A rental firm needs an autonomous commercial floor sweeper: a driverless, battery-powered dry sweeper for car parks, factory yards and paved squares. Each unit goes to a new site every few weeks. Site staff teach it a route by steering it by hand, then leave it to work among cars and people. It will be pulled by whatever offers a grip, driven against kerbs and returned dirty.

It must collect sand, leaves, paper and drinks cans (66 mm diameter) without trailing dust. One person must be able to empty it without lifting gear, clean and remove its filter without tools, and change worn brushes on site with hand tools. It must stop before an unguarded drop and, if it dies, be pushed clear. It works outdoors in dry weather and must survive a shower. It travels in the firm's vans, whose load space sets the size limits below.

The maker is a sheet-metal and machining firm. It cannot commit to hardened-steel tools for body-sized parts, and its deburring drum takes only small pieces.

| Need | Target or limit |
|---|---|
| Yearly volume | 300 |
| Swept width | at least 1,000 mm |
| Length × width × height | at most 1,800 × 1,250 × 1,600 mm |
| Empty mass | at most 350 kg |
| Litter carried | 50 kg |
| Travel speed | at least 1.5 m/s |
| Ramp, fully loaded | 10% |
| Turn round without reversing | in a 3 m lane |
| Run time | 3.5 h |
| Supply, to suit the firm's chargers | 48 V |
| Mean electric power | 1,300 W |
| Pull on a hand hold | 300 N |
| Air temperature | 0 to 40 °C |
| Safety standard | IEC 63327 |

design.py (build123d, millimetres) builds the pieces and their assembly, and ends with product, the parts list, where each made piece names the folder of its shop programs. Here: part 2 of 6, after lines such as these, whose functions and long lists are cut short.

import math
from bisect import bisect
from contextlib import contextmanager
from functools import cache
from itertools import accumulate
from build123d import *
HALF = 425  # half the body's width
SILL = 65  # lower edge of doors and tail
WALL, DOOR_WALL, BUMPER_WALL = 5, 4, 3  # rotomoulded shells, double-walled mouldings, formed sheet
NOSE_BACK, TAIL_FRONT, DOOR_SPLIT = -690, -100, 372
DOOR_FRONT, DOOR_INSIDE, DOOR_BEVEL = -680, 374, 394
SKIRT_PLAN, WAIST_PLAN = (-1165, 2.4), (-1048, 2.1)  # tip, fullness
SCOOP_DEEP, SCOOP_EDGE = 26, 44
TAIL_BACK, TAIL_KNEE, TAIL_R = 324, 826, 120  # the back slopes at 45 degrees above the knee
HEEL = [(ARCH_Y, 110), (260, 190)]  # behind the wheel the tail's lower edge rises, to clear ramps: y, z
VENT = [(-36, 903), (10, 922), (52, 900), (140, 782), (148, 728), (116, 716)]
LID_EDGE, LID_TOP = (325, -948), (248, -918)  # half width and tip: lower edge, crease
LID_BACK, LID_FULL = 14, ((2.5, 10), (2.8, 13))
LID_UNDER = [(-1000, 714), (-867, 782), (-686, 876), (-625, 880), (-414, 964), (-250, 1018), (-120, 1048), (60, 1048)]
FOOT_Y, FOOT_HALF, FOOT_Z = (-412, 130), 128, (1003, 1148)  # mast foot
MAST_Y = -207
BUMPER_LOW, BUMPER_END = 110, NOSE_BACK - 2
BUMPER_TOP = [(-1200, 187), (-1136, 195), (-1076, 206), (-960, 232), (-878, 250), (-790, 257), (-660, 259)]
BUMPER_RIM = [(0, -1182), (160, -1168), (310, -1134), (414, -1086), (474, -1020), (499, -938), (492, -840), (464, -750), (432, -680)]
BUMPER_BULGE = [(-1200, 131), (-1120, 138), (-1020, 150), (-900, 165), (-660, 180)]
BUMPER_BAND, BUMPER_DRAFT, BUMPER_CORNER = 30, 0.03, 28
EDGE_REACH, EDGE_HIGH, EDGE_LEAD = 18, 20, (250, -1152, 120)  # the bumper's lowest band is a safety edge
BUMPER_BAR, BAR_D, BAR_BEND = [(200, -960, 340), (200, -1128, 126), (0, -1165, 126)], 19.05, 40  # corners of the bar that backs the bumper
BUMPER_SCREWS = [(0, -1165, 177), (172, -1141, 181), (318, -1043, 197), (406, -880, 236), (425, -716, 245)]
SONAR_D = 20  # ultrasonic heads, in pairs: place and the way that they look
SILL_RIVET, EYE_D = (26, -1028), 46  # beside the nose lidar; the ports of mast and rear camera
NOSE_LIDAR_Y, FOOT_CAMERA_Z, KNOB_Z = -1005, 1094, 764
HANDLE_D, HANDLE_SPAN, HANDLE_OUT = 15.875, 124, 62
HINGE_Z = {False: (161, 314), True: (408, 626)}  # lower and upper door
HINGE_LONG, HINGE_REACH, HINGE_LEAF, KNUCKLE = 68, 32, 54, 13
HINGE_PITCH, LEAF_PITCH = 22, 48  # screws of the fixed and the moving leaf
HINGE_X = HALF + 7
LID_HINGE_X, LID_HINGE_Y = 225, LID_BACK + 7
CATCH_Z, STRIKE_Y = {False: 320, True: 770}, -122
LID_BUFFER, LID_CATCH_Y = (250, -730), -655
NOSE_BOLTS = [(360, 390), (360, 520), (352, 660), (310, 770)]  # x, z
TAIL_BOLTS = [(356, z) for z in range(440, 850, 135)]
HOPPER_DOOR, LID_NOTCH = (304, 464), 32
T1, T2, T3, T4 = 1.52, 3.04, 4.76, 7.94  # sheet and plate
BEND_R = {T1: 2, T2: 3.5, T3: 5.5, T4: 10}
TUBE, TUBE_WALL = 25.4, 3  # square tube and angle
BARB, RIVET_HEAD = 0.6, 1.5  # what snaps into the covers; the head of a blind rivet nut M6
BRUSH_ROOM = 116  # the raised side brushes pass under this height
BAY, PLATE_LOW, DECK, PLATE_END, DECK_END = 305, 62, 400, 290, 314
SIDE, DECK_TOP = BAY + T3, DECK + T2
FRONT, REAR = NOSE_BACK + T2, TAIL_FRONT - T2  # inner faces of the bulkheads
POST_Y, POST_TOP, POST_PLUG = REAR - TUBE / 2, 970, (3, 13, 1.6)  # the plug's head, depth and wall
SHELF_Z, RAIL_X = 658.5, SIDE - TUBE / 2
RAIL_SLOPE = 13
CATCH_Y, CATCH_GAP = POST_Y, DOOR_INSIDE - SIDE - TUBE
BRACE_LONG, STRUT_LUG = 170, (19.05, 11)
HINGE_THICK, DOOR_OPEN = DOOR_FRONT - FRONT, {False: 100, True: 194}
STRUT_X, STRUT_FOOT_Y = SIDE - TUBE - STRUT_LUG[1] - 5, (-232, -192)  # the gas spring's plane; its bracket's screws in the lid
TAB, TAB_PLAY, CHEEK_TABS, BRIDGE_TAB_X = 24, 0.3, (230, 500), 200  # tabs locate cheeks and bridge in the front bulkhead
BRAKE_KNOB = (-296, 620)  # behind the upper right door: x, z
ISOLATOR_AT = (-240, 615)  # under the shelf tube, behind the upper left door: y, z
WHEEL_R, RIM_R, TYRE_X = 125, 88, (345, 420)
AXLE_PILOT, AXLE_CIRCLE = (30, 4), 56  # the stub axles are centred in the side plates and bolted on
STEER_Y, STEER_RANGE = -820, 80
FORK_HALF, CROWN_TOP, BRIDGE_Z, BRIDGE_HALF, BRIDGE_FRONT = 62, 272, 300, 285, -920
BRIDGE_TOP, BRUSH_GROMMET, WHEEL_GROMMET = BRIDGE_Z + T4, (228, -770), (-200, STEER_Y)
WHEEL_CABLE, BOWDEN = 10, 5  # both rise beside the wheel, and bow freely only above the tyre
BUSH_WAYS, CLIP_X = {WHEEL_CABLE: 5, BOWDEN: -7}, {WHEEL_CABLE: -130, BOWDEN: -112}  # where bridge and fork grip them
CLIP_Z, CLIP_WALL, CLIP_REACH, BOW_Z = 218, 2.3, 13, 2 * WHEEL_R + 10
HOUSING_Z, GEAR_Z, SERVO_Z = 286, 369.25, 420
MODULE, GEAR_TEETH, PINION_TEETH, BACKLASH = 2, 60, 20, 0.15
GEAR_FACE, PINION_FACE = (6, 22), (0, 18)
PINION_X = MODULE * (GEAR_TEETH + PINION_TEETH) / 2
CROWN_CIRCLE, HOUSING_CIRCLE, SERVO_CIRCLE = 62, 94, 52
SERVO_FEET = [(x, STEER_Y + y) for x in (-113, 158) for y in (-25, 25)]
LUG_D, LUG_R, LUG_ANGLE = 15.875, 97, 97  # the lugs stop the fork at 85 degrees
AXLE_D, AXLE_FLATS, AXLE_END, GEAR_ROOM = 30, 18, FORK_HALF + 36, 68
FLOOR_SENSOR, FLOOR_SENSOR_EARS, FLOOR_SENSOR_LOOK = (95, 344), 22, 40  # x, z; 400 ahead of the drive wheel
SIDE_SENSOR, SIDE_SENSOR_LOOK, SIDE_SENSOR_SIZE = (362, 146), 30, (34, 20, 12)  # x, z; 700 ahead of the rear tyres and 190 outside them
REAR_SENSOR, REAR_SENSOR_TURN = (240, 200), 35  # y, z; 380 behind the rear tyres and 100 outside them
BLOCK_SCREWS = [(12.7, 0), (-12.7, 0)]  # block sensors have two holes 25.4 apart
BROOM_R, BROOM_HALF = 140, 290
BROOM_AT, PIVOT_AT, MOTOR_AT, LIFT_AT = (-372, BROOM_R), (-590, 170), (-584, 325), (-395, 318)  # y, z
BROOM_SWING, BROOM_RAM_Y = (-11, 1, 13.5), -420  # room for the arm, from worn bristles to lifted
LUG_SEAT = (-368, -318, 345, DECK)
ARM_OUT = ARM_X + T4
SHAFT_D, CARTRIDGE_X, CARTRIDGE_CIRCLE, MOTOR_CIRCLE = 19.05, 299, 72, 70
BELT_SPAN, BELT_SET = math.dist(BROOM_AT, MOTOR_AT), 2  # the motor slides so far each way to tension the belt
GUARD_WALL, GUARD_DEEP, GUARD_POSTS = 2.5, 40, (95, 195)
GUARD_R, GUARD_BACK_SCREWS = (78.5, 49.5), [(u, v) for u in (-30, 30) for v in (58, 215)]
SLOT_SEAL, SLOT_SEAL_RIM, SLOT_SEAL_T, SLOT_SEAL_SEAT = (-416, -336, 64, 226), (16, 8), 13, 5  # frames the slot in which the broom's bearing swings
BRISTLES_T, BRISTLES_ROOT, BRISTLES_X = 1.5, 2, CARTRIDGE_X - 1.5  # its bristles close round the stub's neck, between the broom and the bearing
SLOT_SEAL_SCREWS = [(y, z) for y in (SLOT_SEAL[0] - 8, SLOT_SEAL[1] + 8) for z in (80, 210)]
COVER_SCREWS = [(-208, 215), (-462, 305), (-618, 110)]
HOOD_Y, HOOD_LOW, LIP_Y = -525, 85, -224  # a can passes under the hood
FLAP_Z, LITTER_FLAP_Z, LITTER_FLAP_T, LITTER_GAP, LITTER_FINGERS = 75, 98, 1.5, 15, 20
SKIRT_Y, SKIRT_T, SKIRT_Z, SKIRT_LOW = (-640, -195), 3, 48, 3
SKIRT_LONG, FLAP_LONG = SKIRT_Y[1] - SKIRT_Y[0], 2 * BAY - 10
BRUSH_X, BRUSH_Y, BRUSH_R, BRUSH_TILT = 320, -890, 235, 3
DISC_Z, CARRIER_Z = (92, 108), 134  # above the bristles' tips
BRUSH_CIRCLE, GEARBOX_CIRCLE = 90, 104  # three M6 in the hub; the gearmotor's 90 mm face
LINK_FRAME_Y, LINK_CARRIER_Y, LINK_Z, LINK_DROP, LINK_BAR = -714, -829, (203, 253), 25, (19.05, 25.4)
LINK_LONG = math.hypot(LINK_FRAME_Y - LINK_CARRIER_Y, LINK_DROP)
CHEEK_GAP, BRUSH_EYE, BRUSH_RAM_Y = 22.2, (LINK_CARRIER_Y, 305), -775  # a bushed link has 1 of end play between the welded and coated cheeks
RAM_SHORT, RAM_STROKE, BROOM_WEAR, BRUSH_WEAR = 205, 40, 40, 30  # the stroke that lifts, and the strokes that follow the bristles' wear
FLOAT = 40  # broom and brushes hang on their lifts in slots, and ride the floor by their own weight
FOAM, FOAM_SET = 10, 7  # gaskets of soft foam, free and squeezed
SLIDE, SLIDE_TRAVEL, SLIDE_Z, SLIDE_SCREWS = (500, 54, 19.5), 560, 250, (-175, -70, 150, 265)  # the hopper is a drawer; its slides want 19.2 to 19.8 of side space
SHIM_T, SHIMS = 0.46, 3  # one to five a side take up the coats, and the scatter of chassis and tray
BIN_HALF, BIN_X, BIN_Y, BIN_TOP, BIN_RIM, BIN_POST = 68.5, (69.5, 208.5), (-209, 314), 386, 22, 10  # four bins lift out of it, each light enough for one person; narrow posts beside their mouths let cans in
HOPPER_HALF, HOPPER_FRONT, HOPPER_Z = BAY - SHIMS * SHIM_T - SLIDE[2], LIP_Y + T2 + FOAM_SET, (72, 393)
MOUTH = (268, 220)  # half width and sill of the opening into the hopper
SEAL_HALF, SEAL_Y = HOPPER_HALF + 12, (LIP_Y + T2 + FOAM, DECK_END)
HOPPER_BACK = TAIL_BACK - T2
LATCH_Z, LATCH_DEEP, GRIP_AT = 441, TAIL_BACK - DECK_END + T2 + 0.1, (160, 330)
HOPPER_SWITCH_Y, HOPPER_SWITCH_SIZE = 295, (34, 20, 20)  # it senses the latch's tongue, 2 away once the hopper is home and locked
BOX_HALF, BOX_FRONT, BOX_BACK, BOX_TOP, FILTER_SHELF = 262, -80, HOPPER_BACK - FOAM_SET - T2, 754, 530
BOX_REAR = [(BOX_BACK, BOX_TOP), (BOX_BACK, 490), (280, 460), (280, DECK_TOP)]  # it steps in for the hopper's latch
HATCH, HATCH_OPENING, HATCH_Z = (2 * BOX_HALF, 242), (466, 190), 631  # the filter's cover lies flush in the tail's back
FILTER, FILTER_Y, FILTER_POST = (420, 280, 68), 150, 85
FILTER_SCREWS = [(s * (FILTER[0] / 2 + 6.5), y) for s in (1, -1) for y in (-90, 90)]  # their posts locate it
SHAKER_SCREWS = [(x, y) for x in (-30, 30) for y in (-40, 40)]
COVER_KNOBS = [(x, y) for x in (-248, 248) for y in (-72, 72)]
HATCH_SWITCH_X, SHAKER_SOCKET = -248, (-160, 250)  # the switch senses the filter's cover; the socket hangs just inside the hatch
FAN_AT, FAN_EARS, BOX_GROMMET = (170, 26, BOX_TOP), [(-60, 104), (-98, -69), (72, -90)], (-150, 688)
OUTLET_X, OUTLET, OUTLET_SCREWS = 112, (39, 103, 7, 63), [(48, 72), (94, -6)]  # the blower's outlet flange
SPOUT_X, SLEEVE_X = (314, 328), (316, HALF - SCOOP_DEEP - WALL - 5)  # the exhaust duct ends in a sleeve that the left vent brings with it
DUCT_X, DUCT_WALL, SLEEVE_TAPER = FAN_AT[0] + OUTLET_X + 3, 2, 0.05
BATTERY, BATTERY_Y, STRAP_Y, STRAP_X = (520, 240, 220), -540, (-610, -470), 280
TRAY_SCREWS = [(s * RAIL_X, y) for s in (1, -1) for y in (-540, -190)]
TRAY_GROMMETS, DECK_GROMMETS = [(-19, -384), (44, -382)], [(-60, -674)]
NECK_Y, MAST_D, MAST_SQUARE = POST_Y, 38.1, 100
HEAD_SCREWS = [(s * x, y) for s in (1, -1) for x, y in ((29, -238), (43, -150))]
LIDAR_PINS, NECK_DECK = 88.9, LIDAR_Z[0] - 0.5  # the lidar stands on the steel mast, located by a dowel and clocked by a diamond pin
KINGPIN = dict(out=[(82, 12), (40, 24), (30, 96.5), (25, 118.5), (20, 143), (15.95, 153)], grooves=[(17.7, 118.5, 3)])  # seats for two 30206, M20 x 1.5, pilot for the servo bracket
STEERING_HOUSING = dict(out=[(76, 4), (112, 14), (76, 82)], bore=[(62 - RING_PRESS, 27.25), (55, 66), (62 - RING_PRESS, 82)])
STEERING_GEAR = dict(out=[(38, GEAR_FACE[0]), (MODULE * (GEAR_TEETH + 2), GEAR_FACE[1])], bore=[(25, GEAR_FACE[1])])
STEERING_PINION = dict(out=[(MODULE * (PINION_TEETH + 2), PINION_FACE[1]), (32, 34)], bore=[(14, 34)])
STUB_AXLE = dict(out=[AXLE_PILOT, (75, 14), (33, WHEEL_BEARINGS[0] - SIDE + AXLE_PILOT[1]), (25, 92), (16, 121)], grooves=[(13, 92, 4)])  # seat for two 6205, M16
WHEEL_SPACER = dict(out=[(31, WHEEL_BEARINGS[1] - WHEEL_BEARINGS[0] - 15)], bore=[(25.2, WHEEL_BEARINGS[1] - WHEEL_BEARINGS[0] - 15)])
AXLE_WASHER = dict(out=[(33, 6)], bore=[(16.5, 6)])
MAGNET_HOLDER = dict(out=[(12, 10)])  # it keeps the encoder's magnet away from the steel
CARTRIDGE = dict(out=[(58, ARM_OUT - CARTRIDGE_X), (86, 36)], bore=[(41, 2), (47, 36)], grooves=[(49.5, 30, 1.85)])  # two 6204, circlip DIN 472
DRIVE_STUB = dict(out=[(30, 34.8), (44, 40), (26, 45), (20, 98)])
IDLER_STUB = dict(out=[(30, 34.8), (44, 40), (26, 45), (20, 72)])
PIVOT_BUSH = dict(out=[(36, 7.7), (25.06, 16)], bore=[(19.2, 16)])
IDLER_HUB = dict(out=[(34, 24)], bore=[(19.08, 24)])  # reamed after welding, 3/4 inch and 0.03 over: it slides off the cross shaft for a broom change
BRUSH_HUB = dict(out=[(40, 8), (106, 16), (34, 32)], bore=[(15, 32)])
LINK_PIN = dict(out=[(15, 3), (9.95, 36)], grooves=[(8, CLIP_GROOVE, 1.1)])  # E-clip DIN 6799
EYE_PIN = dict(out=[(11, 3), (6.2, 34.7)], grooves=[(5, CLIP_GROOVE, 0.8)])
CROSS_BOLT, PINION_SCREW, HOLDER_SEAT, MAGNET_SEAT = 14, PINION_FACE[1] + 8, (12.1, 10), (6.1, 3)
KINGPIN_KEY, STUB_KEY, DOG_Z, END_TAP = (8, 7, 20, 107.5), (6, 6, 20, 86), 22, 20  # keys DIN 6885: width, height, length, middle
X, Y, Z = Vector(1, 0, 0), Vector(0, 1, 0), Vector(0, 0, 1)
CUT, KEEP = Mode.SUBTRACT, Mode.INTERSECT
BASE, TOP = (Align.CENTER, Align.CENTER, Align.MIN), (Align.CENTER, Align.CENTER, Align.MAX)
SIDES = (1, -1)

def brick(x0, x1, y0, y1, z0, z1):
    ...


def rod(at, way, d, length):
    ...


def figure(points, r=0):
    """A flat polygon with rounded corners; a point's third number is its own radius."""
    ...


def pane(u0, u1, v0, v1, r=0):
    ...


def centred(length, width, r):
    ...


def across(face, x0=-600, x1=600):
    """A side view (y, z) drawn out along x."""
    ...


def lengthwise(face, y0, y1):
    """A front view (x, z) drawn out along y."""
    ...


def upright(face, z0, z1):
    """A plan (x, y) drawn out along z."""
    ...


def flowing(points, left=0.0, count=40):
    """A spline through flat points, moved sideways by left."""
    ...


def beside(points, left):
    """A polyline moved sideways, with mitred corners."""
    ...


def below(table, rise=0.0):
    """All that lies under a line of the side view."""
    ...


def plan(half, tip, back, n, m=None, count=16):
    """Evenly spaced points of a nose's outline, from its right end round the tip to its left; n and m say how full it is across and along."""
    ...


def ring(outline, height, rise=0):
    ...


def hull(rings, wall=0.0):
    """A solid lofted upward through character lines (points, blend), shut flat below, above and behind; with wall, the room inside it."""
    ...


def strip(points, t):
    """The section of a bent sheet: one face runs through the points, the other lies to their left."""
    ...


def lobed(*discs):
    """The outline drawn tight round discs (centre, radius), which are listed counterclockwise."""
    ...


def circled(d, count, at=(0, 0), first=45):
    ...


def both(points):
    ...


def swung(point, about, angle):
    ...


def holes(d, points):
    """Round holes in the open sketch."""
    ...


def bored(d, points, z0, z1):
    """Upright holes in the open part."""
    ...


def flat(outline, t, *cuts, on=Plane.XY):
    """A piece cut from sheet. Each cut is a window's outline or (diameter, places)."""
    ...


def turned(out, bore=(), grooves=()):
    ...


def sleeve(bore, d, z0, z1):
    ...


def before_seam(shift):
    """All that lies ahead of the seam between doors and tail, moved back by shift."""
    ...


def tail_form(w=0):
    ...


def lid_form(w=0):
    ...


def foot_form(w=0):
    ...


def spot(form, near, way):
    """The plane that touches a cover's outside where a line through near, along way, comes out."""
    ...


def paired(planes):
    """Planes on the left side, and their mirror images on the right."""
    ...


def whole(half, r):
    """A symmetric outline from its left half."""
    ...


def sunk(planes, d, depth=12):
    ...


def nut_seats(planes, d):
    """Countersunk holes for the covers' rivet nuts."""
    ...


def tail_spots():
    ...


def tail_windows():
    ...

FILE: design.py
@cache
def make_tail():
    windows, spots = tail_windows(), tail_spots()
    with BuildPart() as tail:
        add(tail_form())
        add(tail_form(WALL), mode=CUT)
        add(lengthwise(windows["front"], -120, 200) & before_seam(WALL + 3), mode=CUT)
        add(brick(-375, 375, 0, 340, 40, HEEL[0][1]), mode=CUT)
        add([lengthwise(windows[name], TAIL_BACK - 40, 340) for name in ("back", "hatch", "port")], mode=CUT)
        add(upright(windows["top"], 985, 1100), mode=CUT)
        add([across(windows[name], s * 370, s * 440) for name in ("arch", "vent") for s in SIDES], mode=CUT)
        add(sunk(spots["sonars"], SONAR_D) + nut_seats(spots["bolts"], 6) + sunk(spots["feet"], 12.5) + sunk(spots["switches"], 22.5) + sunk(spots["screen"], 4.5), mode=CUT)
    return tail.part


def vent_face():
    """The plane of the left vent's grille: it rises from the scoop's floor to its rim."""
    a, b, c = Vector(HALF - SCOOP_DEEP + 4, *VENT[0]), Vector(HALF - 10, *VENT[5]), Vector(HALF, *VENT[2])
    return Plane(a, x_dir=b - a, z_dir=(b - a).cross(c - a))


@cache
def make_vent_left():
    outline, face = offset(tail_windows()["vent"], -0.1), vent_face()
    edges = [(Vector(0, *VENT[a]), Vector(0, *VENT[b]) - Vector(0, *VENT[a])) for a, b in ((2, 3), (5, 0))]
    seats = [(spot(tail_form(*room), start + run * k / 3 + X * HALF, X), run, s) for start, run in edges for k in (1, 2) for s, room in ((1, ()), (-1, (WALL,)))]
    barbs = [Plane(p.origin + p.z_dir * s * 0.3 - p.z_dir.cross(run).normalized() * (2 - BARB), z_dir=p.z_dir * s) for p, run, s in seats]  # they snap round the tail's wall
    with BuildPart() as vent:
        with BuildSketch(Plane.YZ.offset(HALF - SCOOP_DEEP - 20)):
            with Locations(Pos(60, 820) * Rot(0, 0, -50)), GridLocations(0, 6, 1, 17):
                Rectangle(300, 2.4)  # louvres
            add(outline, mode=KEEP)
        extrude(amount=SCOOP_DEEP + 21)
        split(bisect_by=face.offset(-4))
        split(bisect_by=face.offset(1), keep=Keep.BOTTOM)
        with BuildSketch(Plane.YZ.offset(SLEEVE_X[1])):
            add(outline)
            add(offset(outline, -2, mode=Mode.PRIVATE), mode=CUT)
        extrude(amount=HALF + 1 - SLEEVE_X[1])
        split(bisect_by=face.offset(8), keep=Keep.BOTTOM)
        with Locations(*barbs):
            Cone(2, 0.8, 2.5, align=(Align.CENTER, Align.CENTER, Align.MIN))
    return vent.part


def make_vent_right():
    return mirror(make_vent_left(), Plane.YZ)


def vent_section(x, more, w=0):
    return Plane.YZ.offset(x) * figure(beside([VENT[-1], *VENT, VENT[0]], more - w)[1:-1], max(11 + more, 4) - w)


def funnel(stations, w=0):
    """A form of the vent's outline, grown by so much at each x."""
    return Solid.make_loft([vent_section(x, more, w).outer_wire() for x, more in stations], ruled=True)


def duct_form(w=0):
    return funnel([(DUCT_X - 6, 17), (DUCT_X + 4 - 0.4 * w, 16.5), (SPOUT_X[0] - 0.4 * w, -8), (SPOUT_X[1] + 6, -8.6)], w)


def sleeve_form(w=0):
    return funnel([(x, (x - SLEEVE_X[1]) * SLEEVE_TAPER - 0.3) for x in (SLEEVE_X[0] - 6, SLEEVE_X[1] + 6)], w)


def open_ended(form, x0, x1):
    with BuildPart() as shell:
        add(form())
        add(brick(x0 + 0.1, x1 - 0.1, -200, 300, 600, 1000), mode=KEEP)  # room for the glue
        add(form(DUCT_WALL), mode=CUT)
    return shell.part


def make_exhaust_duct():
    """It leads the blower's air out through the left vent, and keeps it out of the body."""
    return open_ended(duct_form, DUCT_X, SPOUT_X[1])


def make_exhaust_sleeve():
    return open_ended(sleeve_form, *SLEEVE_X)


def make_duct_flange():
    with BuildPart() as flange:
        extrude(vent_section(DUCT_X, 18), 3, dir=-X)
        with Locations(FAN_AT):
            add([brick(OUTLET_X, OUTLET_X + 3, *OUTLET), *(rod((OUTLET_X, *p), X, 5.5, 3) for p in OUTLET_SCREWS)], mode=CUT)
    return flange.part


def make_vent_seal():
    with BuildPart() as tape:
        add(duct_form(-4))
        add(brick(SPOUT_X[1] - 10, SPOUT_X[1], -200, 300, 600, 1000), mode=KEEP)
        add(duct_form(), mode=CUT)
    return tape.part


def under_lid(x, y):
    """The plane of the lid's underside at a point, looking down."""
    k = bisect([p[0] for p in LID_UNDER], y)
    (y0, z0), (y1, z1) = LID_UNDER[k - 1:k + 1]
    return Plane((x, y, z0 + (z1 - z0) * (y - y0) / (y1 - y0)), x_dir=X, z_dir=(0, z1 - z0, y0 - y1))


@cache
def lid_spots():
    return {"hinges": [under_lid(s * LID_HINGE_X + k * LEAF_PITCH / 2, LID_HINGE_Y - HINGE_REACH) for s in SIDES for k in SIDES],
            "strut": [under_lid(STRUT_X - 28, y) for y in STRUT_FOOT_Y], "strike": [under_lid(0, LID_CATCH_Y)], "knob": [spot(lid_form(), (0, LID_EDGE[1], KNOB_Z), -Y)]}


@cache
def make_lid():
    with BuildPart() as lid:
        add(lid_form())
        add(lid_form(DOOR_WALL), mode=CUT)
        add(nut_seats(sum(lid_spots().values(), []), 5), mode=CUT)
    return lid.part


def foot_camera():
    return spot(foot_form(), (0, -350, FOOT_CAMERA_Z), -Y).origin


def foot_window():
    return whole([(38, -140, 8), (38, -38)], 26)


def lidar_pins():
    return both([(LIDAR_PINS / 2, MAST_Y)])


@cache
def make_mast_foot():
    with BuildPart() as foot:
        add(foot_form())
        add(foot_form(BUMPER_WALL), mode=CUT)
        add(brick(-200, 200, -500, 200, 900, FOOT_Z[0]), mode=CUT)
        add([rod((0, MAST_Y, FOOT_Z[1] - 10), Z, 32, 20), upright(foot_window(), FOOT_Z[1] - 10, FOOT_Z[1] + 10), rod(foot_camera() - Y * 50, Y, EYE_D, 100)], mode=CUT)
        add([rod((x, y, FOOT_Z[1] - 10), Z, 5.5, 20) for x, y in HEAD_SCREWS + lidar_pins()], mode=CUT)
    return foot.part


@cache
def bumper_form(w):
    """The bumper's inside, or with w its outside: a band on the nose's skirt that flares out over the brushes."""
    skirt, band = (plan(HALF + out, SKIRT_PLAN[0] - out, DOOR_FRONT, SKIRT_PLAN[1]) for out in (0, BUMPER_DRAFT * (BUMPER_BAND + 11)))
    line = Edge.make_spline([Vector(-x, y) for x, y in BUMPER_RIM[:0:-1]] + [Vector(*p) for p in BUMPER_RIM])
    edge = [tuple(line @ (k / (len(skirt) - 1)))[:2] for k in range(len(skirt))]
    drafted = lambda line, k: [(x * k, DOOR_FRONT + (y - DOOR_FRONT) * k) for x, y in line]
    return hull([(ring(drafted(edge, 1.008), BUMPER_LOW - 15), 0), (ring(edge, BUMPER_BULGE), 15), (ring(band, BUMPER_TOP, -BUMPER_BAND - 6), 6), (ring(skirt, BUMPER_TOP, 5), 3),
                 (ring(drafted(skirt, 0.99), 280), 0)], -w - 0.05)


@cache
def bumper_spots():
    return paired([spot(bumper_form(BUMPER_WALL), p, (p[0], p[1] - DOOR_FRONT, 0)) for p in BUMPER_SCREWS])


@cache
def edge_lead():
    """Where the safety edge's lead passes through the bumper."""
    return Plane(spot(bumper_form(BUMPER_WALL), EDGE_LEAD, -Y).origin, z_dir=-Y)


def bumper_corner():
    """What is trimmed off its lower rear corners, in the side view."""
    y, z, r = BUMPER_END, BUMPER_LOW, BUMPER_CORNER
    scrap = Wire.make_polygon([(y - r, z), (y - r, z - 16), (y + 16, z - 16), (y + 16, z + r), (y, z + r)], close=False)
    return Face(Wire([*scrap.edges(), Edge.make_tangent_arc((y, z + r), -Y, (y - r, z))]))


@cache
def make_bumper():
    with BuildPart() as bumper:
        add(bumper_form(BUMPER_WALL))
        add(brick(-600, 600, -1300, BUMPER_END, BUMPER_LOW, 270), mode=KEEP)
        add(bumper_form(0), mode=CUT)
        add(below([(-1260, 182), *BUMPER_TOP]), mode=KEEP)
        add([across(bumper_corner()), *sunk([*bumper_spots(), edge_lead()], 5.5)], mode=CUT)
    return bumper.part


def make_safety_edge():
    """A rubber profile that switches at 50 N; its hollow and its contact strip are left off"""
    half = BUMPER_RIM[:-1]
    outer, inner = (flowing([(-x, y) for x, y in half[:0:-1]] + half, left) for left in (-EDGE_REACH, 6))
    with BuildPart() as edge:
        add(upright(Face(Wire([outer, Edge.make_line(outer @ 1, inner @ 1), inner, Edge.make_line(inner @ 0, outer @ 0)])), BUMPER_LOW, BUMPER_LOW + EDGE_HIGH))
        fillet(edge.edges().sort_by(SortBy.LENGTH)[-2:], 8)
        add(bumper_form(BUMPER_WALL), mode=CUT)
    return edge.part


def bumper_bar_corners():
    left = [(BUMPER_BAR[0][0], BRIDGE_FRONT, BUMPER_BAR[0][2]), *BUMPER_BAR]
    return [Vector(*p) for p in left] + [Vector(-x, y, z) for x, y, z in left[-2::-1]]


def make_bumper_bar():
    corners = bumper_bar_corners()
    runs = [(b - a).normalized() for a, b in zip(corners, corners[1:])]
    with BuildPart() as bar:
        with BuildLine():
            start = corners[0]
            for corner, a, b in zip(corners[1:], runs, runs[1:]):
                reach = BAR_BEND * math.tan(math.radians(a.get_angle(b) / 2))
                Line(start, corner - a * reach)
                TangentArc(corner - a * reach, start := corner + b * reach, tangent=a)
            Line(start, corners[-1])
        with BuildSketch(Plane(corners[0], z_dir=runs[0])):
            Circle(BAR_D / 2)
        sweep()
    return bar.part


# ================================================================ chassis
@cache
def make_side_plate():
    y, z = BROOM_AT
    opening = figure([(y - BROOM_R - 5, 0, 0), (y + BROOM_R + 5, 0, 0), (y + BROOM_R + 5, z + BROOM_R + 5), (y - BROOM_R - 5, z + BROOM_R + 5)], BROOM_R)
    motor = lobed(*((swung(MOTOR_AT, PIVOT_AT, a), 50) for a in BROOM_SWING))
    outline = figure([(SKIRT_Y[0], PLATE_LOW), (PLATE_END, PLATE_LOW), (PLATE_END, DECK), (FRONT, DECK), (FRONT, BRUSH_ROOM)])
    axle = (0, WHEEL_R)
    return flat(outline, T3, opening, motor, (25, [PIVOT_AT]), (6.6, COVER_SCREWS), (5.5, [(y, SLIDE_Z) for y in SLIDE_SCREWS]),
                (AXLE_PILOT[0] + 0.2, [axle]), (9, circled(AXLE_CIRCLE, 4, axle)), (4, circled(2 * FLOOR_SENSOR_EARS, 2, REAR_SENSOR, REAR_SENSOR_TURN)), on=Plane.YZ)


@cache
def make_deck():
    with BuildPart() as deck:
        add(across(strip([(FRONT, DECK), (DECK_END, DECK), (DECK_END, DECK + 24)], T2), -SIDE, SIDE))  # the hopper's latch hooks behind the flange
        add(upright(pane(20 - BOX_HALF, BOX_HALF - 20, BOX_FRONT + 20, BOX_REAR[-1][0] - 6, 20), DECK - 1, DECK_TOP + 1), mode=CUT)
        bored(6.6, both([(STRAP_X, y) for y in STRAP_Y]), DECK, DECK_TOP)
        bored(20, DECK_GROMMETS, DECK, DECK_TOP)
        bored(3.4, [(x, HOPPER_SWITCH_Y) for x, _ in BLOCK_SCREWS], DECK, DECK_TOP)
    return deck.part


def hinge_screws():
    return both([(HINGE_X - HINGE_REACH, z + s * HINGE_PITCH / 2) for z in HINGE_Z[False] + HINGE_Z[True] for s in SIDES])


@cache
def make_front_bulkhead():
    outline = whole([(150, 275, 30), (150, BRUSH_ROOM), (HALF - 6, BRUSH_ROOM), (HALF - 6, 655), (394, 770), (356, 856)], 5)
    cheeks = both([(BRUSH_X + s * (CHEEK_GAP + T2) / 2, z) for s in SIDES for z in CHEEK_TABS])
    slots = [Pos(*p) * centred(T2 + TAB_PLAY, TAB + TAB_PLAY, 0) for p in cheeks] + [Pos(s * BRIDGE_TAB_X, BRIDGE_Z + T4 / 2) * centred(TAB + TAB_PLAY, T4 + TAB_PLAY, 0) for s in SIDES]
    sensors = both(circled(math.dist(*BLOCK_SCREWS), 2, SIDE_SENSOR, 90 - SIDE_SENSOR_LOOK))
    return flat(outline, T2, pane(-270, 270, 432, 800, 30), *slots, (7, both(NOSE_BOLTS)), (5.5, hinge_screws()), (22.5, [BRAKE_KNOB]), (3.4, sensors), on=Plane.XZ)


@cache
def make_rear_bulkhead():
    shelf = LID_UNDER[-1][1] - HINGE_THICK
    outline = whole([(DOOR_INSIDE - 6, DECK_TOP), (DOOR_INSIDE - 6, 868), (314, 1020), (FOOT_HALF + 14, 1020), (FOOT_HALF + 14, POST_TOP)], 4)  # it stays inside the doors
    with BuildPart() as bulkhead:
        add(lengthwise(outline, REAR, TAIL_FRONT))
        add(lengthwise(pane(-280, 280, 460, 915, 30), REAR, TAIL_FRONT), mode=CUT)
        for s in SIDES:  # shelves for the lid's hinges
            add(across(strip([(LID_BACK - 3, shelf), (REAR, shelf), (REAR, 1000)], T2), s * LID_HINGE_X - 60, s * LID_HINGE_X + 60))
        add([rod((x, REAR, z), Y, 7, T2) for x, z in both(TAIL_BOLTS)], mode=CUT)
        bored(5.5, both([(LID_HINGE_X + s * HINGE_PITCH / 2, LID_HINGE_Y - HINGE_REACH) for s in SIDES]), shelf - T2, shelf)
    return bulkhead.part


def skirt_screws(length):
    return [((length - 40) * (k / 3 - 0.5), 0) for k in range(4)]


def flap_screws(z):
    return [(x, z) for x, _ in skirt_screws(FLAP_LONG)]


def make_broom_hood():
    with BuildPart() as hood:
        add(across(strip([(HOOD_Y, HOOD_LOW), (HOOD_Y, 273), (HOOD_Y + 100, 373), (HOOD_Y + 100, DECK)], T2), -BAY, BAY))
        add([rod((x, HOOD_Y - T2, z), Y, 5.5, T2) for x, z in flap_screws(LITTER_FLAP_Z)], mode=CUT)
    return hood.part


def make_broom_lip():
    return flat(whole([(BAY, PLATE_LOW), (BAY, DECK), (MOUTH[0], DECK), (*MOUTH, 10)], 0), T2, (5.5, flap_screws(FLAP_Z)), on=Plane.XZ)


def square_tube(length):
    with BuildPart() as tube:
        with BuildSketch():
            RectangleRounded(TUBE, TUBE, TUBE_WALL + 1)
            RectangleRounded(TUBE - 2 * TUBE_WALL, TUBE - 2 * TUBE_WALL, 1, mode=CUT)
        extrude(amount=length)
    return tube.part


@cache
def make_post():
    with BuildPart() as post:
        add(square_tube(POST_TOP - SILL))
        add([rod((0, CATCH_Y - POST_Y, z - SILL), X, 9, TUBE) for z in CATCH_Z.values()], mode=CUT)
    return post.part


@cache
def make_post_plug():
    """It covers the sawn foot of a post, where fingers reach under the lower door. The tube runs down from z = 0."""
    head, deep, skin = POST_PLUG
    section = lambda inset: centred(TUBE - 2 * inset, TUBE - 2 * inset, max(TUBE_WALL + 1 - inset, 0.5))
    with BuildPart() as plug:
        add(upright(section(0), 0, head))
        fillet(plug.edges().group_by(Axis.Z)[-1], skin)
        add(upright(section(TUBE_WALL + 1), -deep, 0))
        for z in range(2 - deep, 0, 3):  # ribs, each with its lead-in
            add(upright(section(TUBE_WALL), z, z + 1))
            extrude(Plane.XY.offset(z) * section(TUBE_WALL), 1.2, dir=-Z, taper=30)
        add(upright(section(TUBE_WALL + 1 + skin), -deep, 0), mode=CUT)
    return plug.part


@cache
def make_axle_brace():
    return square_tube(BRACE_LONG)


def make_cross_tube():
    return square_tube(2 * SIDE)


@cache
def make_shelf_tube():
    with BuildPart() as tube:
        add(square_tube(REAR - FRONT))
        add([rod((0, 0, y - FRONT), X, 9, TUBE) for _, y in TRAY_SCREWS[:2]], mode=CUT)
    return tube.part


RAIL_LONG = (REAR - TUBE - FRONT) / math.cos(math.radians(RAIL_SLOPE))


@cache
def make_top_rail():
    with BuildPart() as rail:
        add(square_tube(RAIL_LONG + 20).moved(Pos(0, 0, -10)))
        for z, keep in ((0, Keep.TOP), (RAIL_LONG, Keep.BOTTOM)):
            split(bisect_by=Plane((0, 0, z), z_dir=(math.tan(math.radians(RAIL_SLOPE)), 0, 1)), keep=keep)
    return rail.part


def angle_bar(length):
    with BuildPart() as bar:
        with BuildSketch():
            Polygon((0, 0), (TUBE, 0), (TUBE, TUBE_WALL), (TUBE_WALL, TUBE_WALL), (TUBE_WALL, TUBE), (0, TUBE), align=None)
        extrude(amount=length / 2, both=True)
    return bar.part


@cache
def make_battery_stop():
    return angle_bar(160)


def make_isolator_tab():
    y, z = ISOLATOR_AT
    return flat(pane(y - 34, y + 34, z - 34, SHELF_Z + 20, 6), T3, (22.5, [ISOLATOR_AT]), on=Plane.YZ)


def make_mast_plate():
    return flat(pane(-70, 70, -66, 66, 10), T4, (9, circled(MAST_SQUARE * math.sqrt(2), 4)), pane(-14, 14, -45, 10, 6))


def make_strut_lug():
    return sleeve(5, STRUT_LUG[0], 0, STRUT_LUG[1])


def lid_catch():
    """The face on which the lid's magnet stands."""
    strike = under_lid(0, LID_CATCH_Y)
    return Plane(strike.offset(CATCH_GAP).origin, x_dir=X, z_dir=-strike.z_dir)


def make_catch_plate():
    reach = (FRONT - lid_catch().origin.Y) / lid_catch().y_dir.Y
    return flat(whole([(22, reach, 0), (22, 20)], 10), T2, (9, [(0, 0)]))


def ram_anchor(eye, y):
    """Where the upper pin of an actuator lies."""
    return y, eye[1] + math.sqrt((RAM_SHORT + RAM_STROKE) ** 2 - (y - eye[0]) ** 2)


def float_slot(eye):
    """The lift's pin carries at its upper end; the floor pushes the slot up along the pin."""
    return lobed((eye, 3.2), ((eye[0], eye[1] - FLOAT), 3.2))


def make_lift_lug():
    y, z = ram_anchor(LIFT_AT, BROOM_RAM_Y)
    y0, y1, low, top = LUG_SEAT
    outline = figure([(y0, low), (y1, low), (y1, top, 40), ((y0 + y1) / 2, z + 22, 20), (y - 11, z + 11), (y - 11, z - 11), (y0, z - 4)], 8)
    return flat(outline, T4, (6.4, [(y, z)]), on=Plane.YZ)


def make_lug_pad():
    return flat(pane(*LUG_SEAT, 4), T4, on=Plane.YZ)


@cache
def make_stub_axle():
    with BuildPart() as axle:
        add(turned(**STUB_AXLE))
        bored(8, circled(AXLE_CIRCLE, 4), 0, 20)
    return axle.part


@cache
def make_wheel_spacer():
    return turned(**WHEEL_SPACER)


@cache
def make_axle_washer():
    return turned(**AXLE_WASHER)


# ================================================================ steering
@cache
def make_steering_bridge():
    half, toe = BRIDGE_HALF, BRIDGE_FRONT + 26
    with BuildPart() as bridge:
        add(lengthwise(strip([(-half, DECK), (-half, BRIDGE_Z), (half, BRIDGE_Z), (half, DECK)], T4), toe, NOSE_BACK))
        add(across(figure([(toe, BRIDGE_Z + 55), (NOSE_BACK - 30, DECK), (toe, DECK)])), mode=CUT)
        add(across(strip([(BRIDGE_FRONT, BRIDGE_Z + 60), (BRIDGE_FRONT, BRIDGE_Z), (toe + 10, BRIDGE_Z)], T4), 45 - half, half - 45))
        add([brick(s * BRIDGE_TAB_X - TAB / 2, s * BRIDGE_TAB_X + TAB / 2, NOSE_BACK, FRONT, BRIDGE_Z, BRIDGE_TOP) for s in SIDES])
        for d, points in ((76.4, [(0, STEER_Y)]), (9, circled(HOUSING_CIRCLE, 4, (0, STEER_Y))), (6, SERVO_FEET), (32, [*both([BRUSH_GROMMET]), WHEEL_GROMMET])):
            bored(d, points, BRIDGE_Z, BRIDGE_TOP)
        add([rod((x + s * FLOOR_SENSOR_EARS, BRIDGE_FRONT, z), Y, 4, T4) for x, z in both([FLOOR_SENSOR]) for s in SIDES], mode=CUT)
    return bridge.part


@cache
def make_steering_lug():
    with BuildPart() as lug:
        Cylinder(LUG_D / 2, BRIDGE_Z - CROWN_TOP + 10, align=TOP)
    return lug.part


def make_steering_housing():
    with BuildPart() as housing:
        add(turned(**STEERING_HOUSING))
        bored(8, circled(HOUSING_CIRCLE, 4), 0, 20)
    return housing.part


def key_seat(key, d):
    """The floor of a shaft's keyway, DIN 6885."""
    return Plane((d / 2 - key[1] / 2 - 0.5, 0, key[3]), x_dir=Z, z_dir=X)


def make_kingpin():
    top = KINGPIN["out"][-1][1]
    with BuildPart() as pin:
        add(turned(**KINGPIN))
        with BuildSketch(key_seat(KINGPIN_KEY, 25)):
            SlotOverall(KINGPIN_KEY[2], KINGPIN_KEY[0])
        extrude(amount=8, mode=CUT)
        bored(8, circled(CROWN_CIRCLE, 4), 0, 12)
        bored(HOLDER_SEAT[0], [(0, 0)], top - HOLDER_SEAT[1], top)
    return pin.part


def make_magnet_holder():
    with BuildPart() as holder:
        add(turned(**MAGNET_HOLDER))
        bored(MAGNET_SEAT[0], [(0, 0)], HOLDER_SEAT[1] - MAGNET_SEAT[1], HOLDER_SEAT[1])
    return holder.part


KEYWAYS = {25: (8, 15.8), 15: (5, 9.8), 14: (5, 9.3), 20: (6, 12.8), 12: (4, 7.8)}  # DIN 6885 hubs by bore: width, reach from the axis


def keyway(bore):
    width, reach = KEYWAYS[bore]
    add(brick(0, reach, -width / 2, width / 2, -60, 60), mode=CUT)


def spur_gear(blank, teeth, face):
    pitch = MODULE * teeth / 2
    base, root, tip = pitch * math.cos(math.radians(20)), pitch - 1.25 * MODULE, pitch + 1.1 * MODULE
    involute = lambda r: math.tan(math.acos(base / r)) - math.acos(base / r)
    radii = [max(base, root + 0.25 * MODULE) + (tip - max(base, root + 0.25 * MODULE)) * k / 5 for k in range(6)]
    angles = [(math.pi * MODULE / 2 + BACKLASH) / (2 * pitch) + involute(r) - involute(pitch) for r in radii]
    flanks = [[Vector(r * math.cos(a), s * r * math.sin(a)) for r, a in zip(radii, angles)] for s in SIDES]
    floor = [flanks[0][0], (root, flanks[0][0].Y - 0.3), (root, flanks[1][0].Y + 0.3), flanks[1][0]]
    mouth = [flanks[0][-1], (tip + MODULE, 0), flanks[1][-1]]
    gap = Face(Wire([*map(Edge.make_spline, flanks), *(e for line in (floor, mouth) for e in Wire.make_polygon(line, close=False).edges())]))
    with BuildPart() as gear:
        add(turned(**blank))
        with PolarLocations(0, teeth, 180 / teeth):
            add(upright(gap, *face), mode=CUT)
        keyway(blank["bore"][0][0])
    return gear.part


def make_steering_gear():
    return spur_gear(STEERING_GEAR, GEAR_TEETH, GEAR_FACE)


def make_steering_pinion():
    with BuildPart() as pinion:
        add(spur_gear(STEERING_PINION, PINION_TEETH, PINION_FACE))
        add(rod((0, 0, PINION_SCREW), -Y, 5, 20), mode=CUT)
    return pinion.part


def make_fork_crown():
    return flat(whole([(12, -104), (12, -45), (FORK_HALF + 14, -45), (FORK_HALF + 14, 45)], 6), T4, (9, circled(CROWN_CIRCLE, 4)))


@cache
def make_fork_leg():
    top = CROWN_TOP - T4 - WHEEL_R  # the slot takes the flats of the wheel motor's axle
    half = AXLE_FLATS / 2 + 0.15
    return flat(whole([(half, AXLE_D / 2, 2), (half, -26, 2), (30, -26, 10), (45, top - 30, 30), (45, top)], 0), T4, on=Plane.YZ)


def make_cable_arm():
    """It turns with the fork, and holds the wheel's cable and the brake's Bowden away from the tyre."""
    root, tip = -FORK_HALF - T4, CLIP_X[WHEEL_CABLE] - 6
    outline = figure([(root, CLIP_Z - 12, 0), (root, CLIP_Z + 12, 0), (tip, CLIP_Z + 12), (tip, CLIP_Z - 12)], 5)
    return flat(outline, T4, (5, [(x + CLIP_REACH, CLIP_Z) for x in CLIP_X.values()]), on=Plane.XZ)

def make_servo_bracket():
    """Its bush on the kingpin and the servo's spigot lie in one flat and set the gears' centres; its feet have play."""
    z0, (x0, x1) = BRIDGE_TOP, (SERVO_FEET[0][0], SERVO_FEET[-1][0])
    with BuildPart() as bracket:
        add(lengthwise(strip([(x0 - 12, z0), (x0 + 28, z0), (x0 + 28, SERVO_Z), (x1 - 28, SERVO_Z), (x1 - 28, z0), (x1 + 12, z0)], T3), STEER_Y - GEAR_ROOM, STEER_Y + GEAR_ROOM))
        bored(9, SERVO_FEET, z0, z0 + T3)
        for d, points in ((35.1, [(PINION_X, STEER_Y)]), (5.5, circled(SERVO_CIRCLE, 4, (PINION_X, STEER_Y))), (18, [(0, STEER_Y)]), (4, both([(24, STEER_Y)]))):
            bored(d, points, SERVO_Z, SERVO_Z + T3)
    return bracket.part


@cache
def make_gear_guard():
    """Shuts one side of the servo bracket; a key reaches the pinion's set screw through the hole."""
    key_at = PINION_X + GEAR_ROOM * math.tan(math.pi / PINION_TEETH), SERVO_Z + T3 + PINION_SCREW - 50
    return flat(pane(SERVO_FEET[0][0] + 25, SERVO_FEET[-1][0] - 25, BRIDGE_TOP + 1, SERVO_Z + 3, 8), T2, (11, [key_at]), on=Plane.XZ)


# ================================================================ roller broom
def toward_motor(distance, aside=0):
    """A point on the line from the broom to its motor, or beside it."""
    way = (Vector(*MOTOR_AT) - Vector(*BROOM_AT)) / BELT_SPAN
    return tuple(Vector(*BROOM_AT) + way * distance + Z.cross(way) * aside)[:2]


def arm(lobes, *cuts):
    outline = lobed((PIVOT_AT, 28), ((BROOM_AT[0], BROOM_AT[1] + 8), 50), *lobes)
    return flat(outline, T4, (SHAFT_D + 0.25, [PIVOT_AT]), (58.3, [BROOM_AT]), (6.6, circled(CARTRIDGE_CIRCLE, 3, BROOM_AT, 90)), *cuts, on=Plane.YZ)


def make_drive_arm():
    slot = lobed(*((toward_motor(BELT_SPAN + s * BELT_SET), 40.3 / 2) for s in SIDES))
    guard = [*map(toward_motor, GUARD_POSTS), *(toward_motor(v, u) for u, v in GUARD_BACK_SCREWS)]
    return arm([(LIFT_AT, 11), (MOTOR_AT, 49)], slot, (6.5 + 2 * BELT_SET, circled(MOTOR_CIRCLE, 4, MOTOR_AT)), float_slot(LIFT_AT), (84, [(-500, 215)]), (5, guard))


def make_idler_arm():
    return arm([])


def guard_outline(w=0):
    return lobed(((0, 0), GUARD_R[0] - w), ((0, BELT_SPAN), GUARD_R[1] - w))


def make_guard_back():
    """It shuts the guard toward the broom; the arm covers its openings."""
    motor = [(0, BELT_SPAN)]
    return flat(guard_outline(), T1, (87, [(0, 0)]), (91, motor), (10, [(0, v) for v in GUARD_POSTS]), (5.5, GUARD_BACK_SCREWS))


def guard_form(w=0):
    with BuildPart() as form:
        drafted_up(guard_outline(w), -3, GUARD_DEEP + GUARD_WALL - w)
        fillet(form.edges().group_by(Axis.Z)[-1], 7 - w)
    return form.part


def make_belt_guard():
    with BuildPart() as guard:
        add(guard_form())
        add(guard_form(GUARD_WALL), mode=CUT)
        split(bisect_by=Plane.XY.offset(T1 + 0.2))
        bored(5.5, [(0, v) for v in GUARD_POSTS], GUARD_DEEP, GUARD_DEEP + GUARD_WALL)
    return guard.part


def make_cross_shaft():
    with BuildPart() as shaft:
        add(rod((-ARM_OUT - 6, 0, 0), X, SHAFT_D, 2 * ARM_OUT + 32))
        bored(6.1, [(ARM_OUT + CROSS_BOLT, 0)], -20, 20)
    return shaft.part


def make_idler_hub():
    with BuildPart() as hub:
        add(turned(**IDLER_HUB))
        add(rod((-20, 0, CROSS_BOLT), X, 6.1, 40), mode=CUT)
    return hub.part


@cache
def make_pivot_bush():
    return turned(**PIVOT_BUSH)


@cache
def make_bearing_cartridge():
    with BuildPart() as cartridge:
        add(turned(**CARTRIDGE))
        bored(6, circled(CARTRIDGE_CIRCLE, 3, first=0), 0, 40)
    return cartridge.part


def stub(sizes):
    top = sizes["out"][-1][1]
    with BuildPart() as shaft:
        add(turned(**sizes))
        add(rod((-20, 0, DOG_Z), X, 8, 40), mode=CUT)
        bored(8, [(0, 0)], top - END_TAP, top)
        bored(6.8, [(0, 0)], top - END_TAP - 4, top)
    return shaft.part


def make_idler_stub():
    return stub(IDLER_STUB)


def make_drive_stub():
    with BuildPart() as shaft:
        add(stub(DRIVE_STUB))
        with BuildSketch(key_seat(STUB_KEY, 20)):
            SlotOverall(STUB_KEY[2], STUB_KEY[0])
        extrude(amount=8, mode=CUT)
    return shaft.part


@cache
def make_broom_cover():
    y0, y1 = SKIRT_Y
    outline = figure([(y0, SKIRT_Z - 8), (y1, SKIRT_Z - 8), (y1, 320), (-476, 320), (-545, 225), (-545, 130), (y0, 130)], 8)
    slot = lobed(*((swung(BROOM_AT, PIVOT_AT, a), 33.5) for a in BROOM_SWING))
    return flat(outline, T2, slot, (6.6, COVER_SCREWS), (5.5, [(u + (y0 + y1) / 2, SKIRT_Z) for u, _ in skirt_screws(SKIRT_LONG)]), (4, SLOT_SEAL_SCREWS), on=Plane.YZ)


def seal_window(u=0, v=0):
    y0, y1, z0, z1 = SLOT_SEAL
    return pane(y0 - u, y1 + u, z0 - v, z1 + v, 6)


@cache
def make_slot_seal_frame():
    groove = SIDE - BRISTLES_X - BRISTLES_T / 2
    with BuildPart() as frame:
        add(flat(seal_window(*SLOT_SEAL_RIM), SLOT_SEAL_T, seal_window(), (4.5, SLOT_SEAL_SCREWS), on=Plane.YZ))
        add(across(seal_window(BRISTLES_ROOT, BRISTLES_ROOT), groove, groove + BRISTLES_T), mode=CUT)
        add([rod((SLOT_SEAL_SEAT, *p), X, 8, SLOT_SEAL_T) for p in SLOT_SEAL_SCREWS], mode=CUT)
    return frame.part


@cache
def make_slot_seal_bristles():
    """Two rows meet tip to tip and part round the stub; they are drawn as a sheet"""
    parting = pane(BROOM_AT[0] - 0.2, BROOM_AT[0] + 0.2, *SLOT_SEAL[2:])
    return flat(seal_window(BRISTLES_ROOT, BRISTLES_ROOT), BRISTLES_T, parting, (DRIVE_STUB["out"][2][0] + 0.2, [BROOM_AT]), on=Plane.YZ.offset(-BRISTLES_T / 2))


def rubber_skirt(length, z):
    slots = [pane(u - 3, u + 3, -4, 7, 2.5) for u, _ in skirt_screws(length)]  # its gap to the floor is set in them
    return flat(pane(-length / 2, length / 2, SKIRT_LOW - z, 11, 3), SKIRT_T, *slots)


def clamp_strip(length):
    return flat(pane(-length / 2, length / 2, -8, 8, 3), T2, (5.5, skirt_screws(length)))


@cache
def make_side_skirt():
    return rubber_skirt(SKIRT_LONG, SKIRT_Z)


@cache
def make_cross_flap():
    return rubber_skirt(FLAP_LONG, FLAP_Z)


def make_litter_flap():
    """Flat litter passes under it; cups and cans push its thin fingers aside."""
    with BuildPart() as flap:
        with BuildSketch() as blank:
            add(pane(-FLAP_LONG / 2, FLAP_LONG / 2, LITTER_GAP - LITTER_FLAP_Z, 11))
            with Locations((0, -12)), GridLocations(FLAP_LONG / LITTER_FINGERS, 0, LITTER_FINGERS - 1, 1):
                Rectangle(4, LITTER_FLAP_Z, align=(Align.CENTER, Align.MAX), mode=CUT)
            fillet(blank.vertices(), 1.5)
            holes(6, skirt_screws(FLAP_LONG))
        extrude(amount=LITTER_FLAP_T)
    return flap.part


@cache
def make_skirt_strip():
    return clamp_strip(SKIRT_LONG)


@cache
def make_flap_strip():
    return clamp_strip(FLAP_LONG)


# ================================================================ side brushes
BRUSH = Pos(0, BRUSH_Y, BRUSH_R * math.sin(math.radians(BRUSH_TILT))) * Rot(BRUSH_TILT, 0, 0)  # its front edge sweeps


@cache
def make_frame_cheek():
    y, z = ram_anchor(BRUSH_EYE, BRUSH_RAM_Y)
    front, low = LINK_FRAME_Y - 17, LINK_Z[0] - 17
    tabs = [(u, middle + s * TAB / 2, 0) for middle in CHEEK_TABS for u, s in ((NOSE_BACK, -1), (FRONT, -1), (FRONT, 1), (NOSE_BACK, 1))]
    outline = figure([(NOSE_BACK, low, 0), *tabs, (NOSE_BACK, z + 45, 0), (y - 10, z + 10), (y - 10, z - 10), (front, z - 10), (front, low)], 8)
    return flat(outline, T2, (10.2, [(LINK_FRAME_Y, z) for z in LINK_Z]), (6.4, [(y, z)]), on=Plane.YZ)


@cache
def make_carrier_cheek():
    a, b = (tuple((BRUSH * Pos(0, v, CARRIER_Z + T3)).position)[1:] for v in (52, 85))
    y, z = BRUSH_EYE
    outline = figure([(*a, 0), (*b, 0), (b[0], z - 24), (y + 8, z + 9), (y - 8, z + 9), (a[0], z - 24)], 7)
    return flat(outline, T2, (10.2, [(y, v - LINK_DROP) for v in LINK_Z]), float_slot(BRUSH_EYE), on=Plane.YZ)


@cache
def make_carrier_plate():
    return flat(whole([(46, -46, 10), (46, 46), (21, 90)], 4), T3, (36.3, [(0, 0)]), (6.6, circled(GEARBOX_CIRCLE, 4)))


@cache
def make_brush_link():
    with BuildPart() as link:
        Box(round(LINK_LONG) + 25, LINK_BAR[1], LINK_BAR[0])
        with GridLocations(LINK_LONG, 0, 2, 1):
            Hole(12 / 2)
    return link.part


@cache
def make_brush_hub():
    with BuildPart() as hub:
        add(turned(**BRUSH_HUB))
        keyway(15)
        bored(6, circled(BRUSH_CIRCLE, 3), 0, 20)
    return hub.part


@cache
def make_hub_washer():
    return flat(Face(Wire.make_circle(12)), T3, (6.4, [(0, 0)]))


@cache
def make_link_pin():
    return turned(**LINK_PIN)


@cache
def make_eye_pin():
    return turned(**EYE_PIN)


# ================================================================ hopper and filter box
def make_hopper_tray():
    (z0, z1), half = HOPPER_Z, HOPPER_HALF
    with BuildPart() as tray:
        add(lengthwise(strip([(-half, z1), (-half, z0), (half, z0), (half, z1)], T1), HOPPER_FRONT, HOPPER_BACK))
        add(brick(-half, half, HOPPER_FRONT, HOPPER_FRONT + 4.5, z0, z0 + 4.5), mode=CUT)  # bend reliefs; the welds that shut them and the two front seams are left off
        add(across(figure([(HOPPER_FRONT, z1 - 4), (HOPPER_FRONT + 20, z1), (HOPPER_FRONT, z1)])), mode=CUT)  # leads in under the seals
        add(across(strip([(HOPPER_FRONT, MOUTH[1]), (HOPPER_FRONT, z0), (HOPPER_FRONT + 20, z0)], T1), 4.5 - half, half - 4.5))
        add(brick(T1 + 0.5 - half, half - T1 - 0.5, HOPPER_FRONT, HOPPER_FRONT + T1, z0 + 4.5, MOUTH[1]))
        add([rod((-half, y, SLIDE_Z), X, 5.5, 2 * half) for y in SLIDE_SCREWS], mode=CUT)
    return tray.part


@cache
def make_slide_shim():
    return flat(centred(SLIDE[0], SLIDE[1] - 4, 3), SHIM_T, (6.6, slide_screws()))


def grip_screws():
    return both([(GRIP_AT[0] + s * HANDLE_SPAN / 2, GRIP_AT[1]) for s in SIDES])


def make_hopper_back():
    x, z = HOPPER_DOOR
    return flat(pane(3 - x, x - 3, SILL + 2, z - 3, 10), T2, (22.5, [(0, LATCH_Z)]), (9, grip_screws()), on=Plane.XZ)


def bin_form(w=0):
    with BuildPart() as form:
        add(brick(w - BIN_HALF, BIN_HALF - w, BIN_Y[0] + w, BIN_Y[1] - w, HOPPER_Z[0] + T1 + w, BIN_TOP - w))
        fillet(form.edges(), 12 - w)
    return form.part


def bin_windows():
    half, wide = BIN_HALF - BIN_RIM, BIN_HALF - BIN_POST
    return {"top": pane(-half, half, BIN_Y[0] - 20, BIN_Y[1] - BIN_RIM, 12), "mouth": pane(-wide, wide, MOUTH[1] - 2, BIN_TOP + 20, 12)}


@cache
def make_litter_bin():
    """It is lifted by the rim that turns in along its top."""
    windows = bin_windows()
    with BuildPart() as tub:
        add(bin_form())
        add(bin_form(DOOR_WALL), mode=CUT)
        add([upright(windows["top"], BIN_TOP - 14, BIN_TOP), lengthwise(windows["mouth"], BIN_Y[0], BIN_Y[0] + 14)], mode=CUT)
    return tub.part


@cache
def make_hopper_seal():
    return flat(pane(-9, 9, *SEAL_Y, 1), FOAM)


def make_rear_seal():
    return flat(pane(-SEAL_HALF, SEAL_HALF, DECK - FOAM, DECK + 24, 1), FOAM)


def make_mouth_seal():
    return flat(whole([(SEAL_HALF, MOUTH[1] - 14), (SEAL_HALF, DECK), (MOUTH[0], DECK), (*MOUTH, 10)], 1), FOAM)


HANDLE_BEND = 26


@cache
def make_handle():
    half = HANDLE_SPAN / 2
    with BuildPart() as handle:
        with BuildLine(Plane.XZ):
            FilletPolyline((-half, 0), (-half, HANDLE_OUT), (half, HANDLE_OUT), (half, 0), radius=HANDLE_BEND)
        with BuildSketch(Plane((-half, 0, 0))):
            Circle(HANDLE_D / 2)
        sweep()
        bored(8, both([(half, 0)]), 0, END_TAP)
        bored(6.8, both([(half, 0)]), 0, END_TAP + 4)
    return handle.part


def fan_screws():
    return [(FAN_AT[0] + x, FAN_AT[1] + y) for x, y in FAN_EARS]


def make_filter_box():
    half, (top, upper, lower, foot), r = BOX_HALF, BOX_REAR, BEND_R[T2]
    with BuildPart() as box:
        add(lengthwise(strip([(half, DECK_TOP), (half, BOX_TOP), (-half, BOX_TOP), (-half, DECK_TOP)], T1), BOX_FRONT, BOX_BACK))
        add(across(figure([(BOX_FRONT, DECK_TOP), foot, (*lower, r + T2), (*upper, r), top, (BOX_FRONT, BOX_TOP)])), mode=KEEP)
        bored(100, [FAN_AT[:2]], BOX_TOP - T1, BOX_TOP)
        bored(6.6, fan_screws(), BOX_TOP - T1, BOX_TOP)
        bored(22.5, [SHAKER_SOCKET], BOX_TOP - T1, BOX_TOP)
    return box.part


def make_filter_box_front():
    return flat(whole([(BOX_HALF, DECK_TOP, 0), (BOX_HALF, BOX_TOP)], 3), T1, (20, [BOX_GROMMET]), on=Plane.XZ)


def make_filter_shelf():
    half = BOX_HALF - T1 - 0.1
    return flat(pane(-half, half, BOX_FRONT - FILTER_Y + 0.1, BOX_BACK - FILTER_Y - 0.1, 3), T2, centred(FILTER[0] - 36, FILTER[1] - 36, 10), (6.6, FILTER_SCREWS))


def make_filter_gasket():
    return flat(centred(*FILTER[:2], 6), FOAM, centred(FILTER[0] - 30, FILTER[1] - 30, 6))


def make_shaker_frame():
    """It lies on the filter, and both shake between the foam gasket and four rubber bushes."""
    x, y = FILTER[0] / 2 + 20, FILTER[1] / 2 + BEND_R[T2]
    with BuildPart() as frame:
        add(across(strip([(-y, -20), (-y, 0), (y, 0), (y, -20)], T2), -x, x))
        for d, points in ((16, FILTER_SCREWS), (5, SHAKER_SCREWS), (72, [(82 * i, 90 * j) for i in range(-2, 3) for j in range(-1, 2) if i or j])):
            bored(d, points, 0, T2)
    return frame.part


def make_filter_box_rim():
    with BuildPart() as wall:
        add(across(strip(BOX_REAR, T2), -BOX_HALF, BOX_HALF))
        with BuildSketch(Plane.XZ.offset(-BOX_BACK)), Locations((0, HATCH_Z)):
            RectangleRounded(*HATCH_OPENING, 6)
            with Locations(*COVER_KNOBS):
                Circle(6.6 / 2)
            with Locations((HATCH_SWITCH_X, 0)):
                Circle(8.5 / 2)
        extrude(amount=-T2, mode=CUT)
    return wall.part


def make_cover_gasket():
    return flat(centred(*HATCH, 10), FOAM, centred(*HATCH_OPENING, 6), (9.6, COVER_KNOBS), (13, [(-HATCH_SWITCH_X, 0)]))


def make_filter_cover():
    return flat(centred(*HATCH, 10), T2, (7, COVER_KNOBS))


# ================================================================ electrics, sensors' brackets, mast
@cache
def make_battery_strap():
    x, z = BATTERY[0] / 2 + 1, BATTERY[2]
    with BuildPart() as strap:
        add(lengthwise(strip([(-STRAP_X - 12, 0), (-x, 0), (-x, z), (x, z), (x, 0), (STRAP_X + 12, 0)], T1), -18, 18))
        bored(7, both([(STRAP_X, 0)]), 0, T1)
    return strap.part
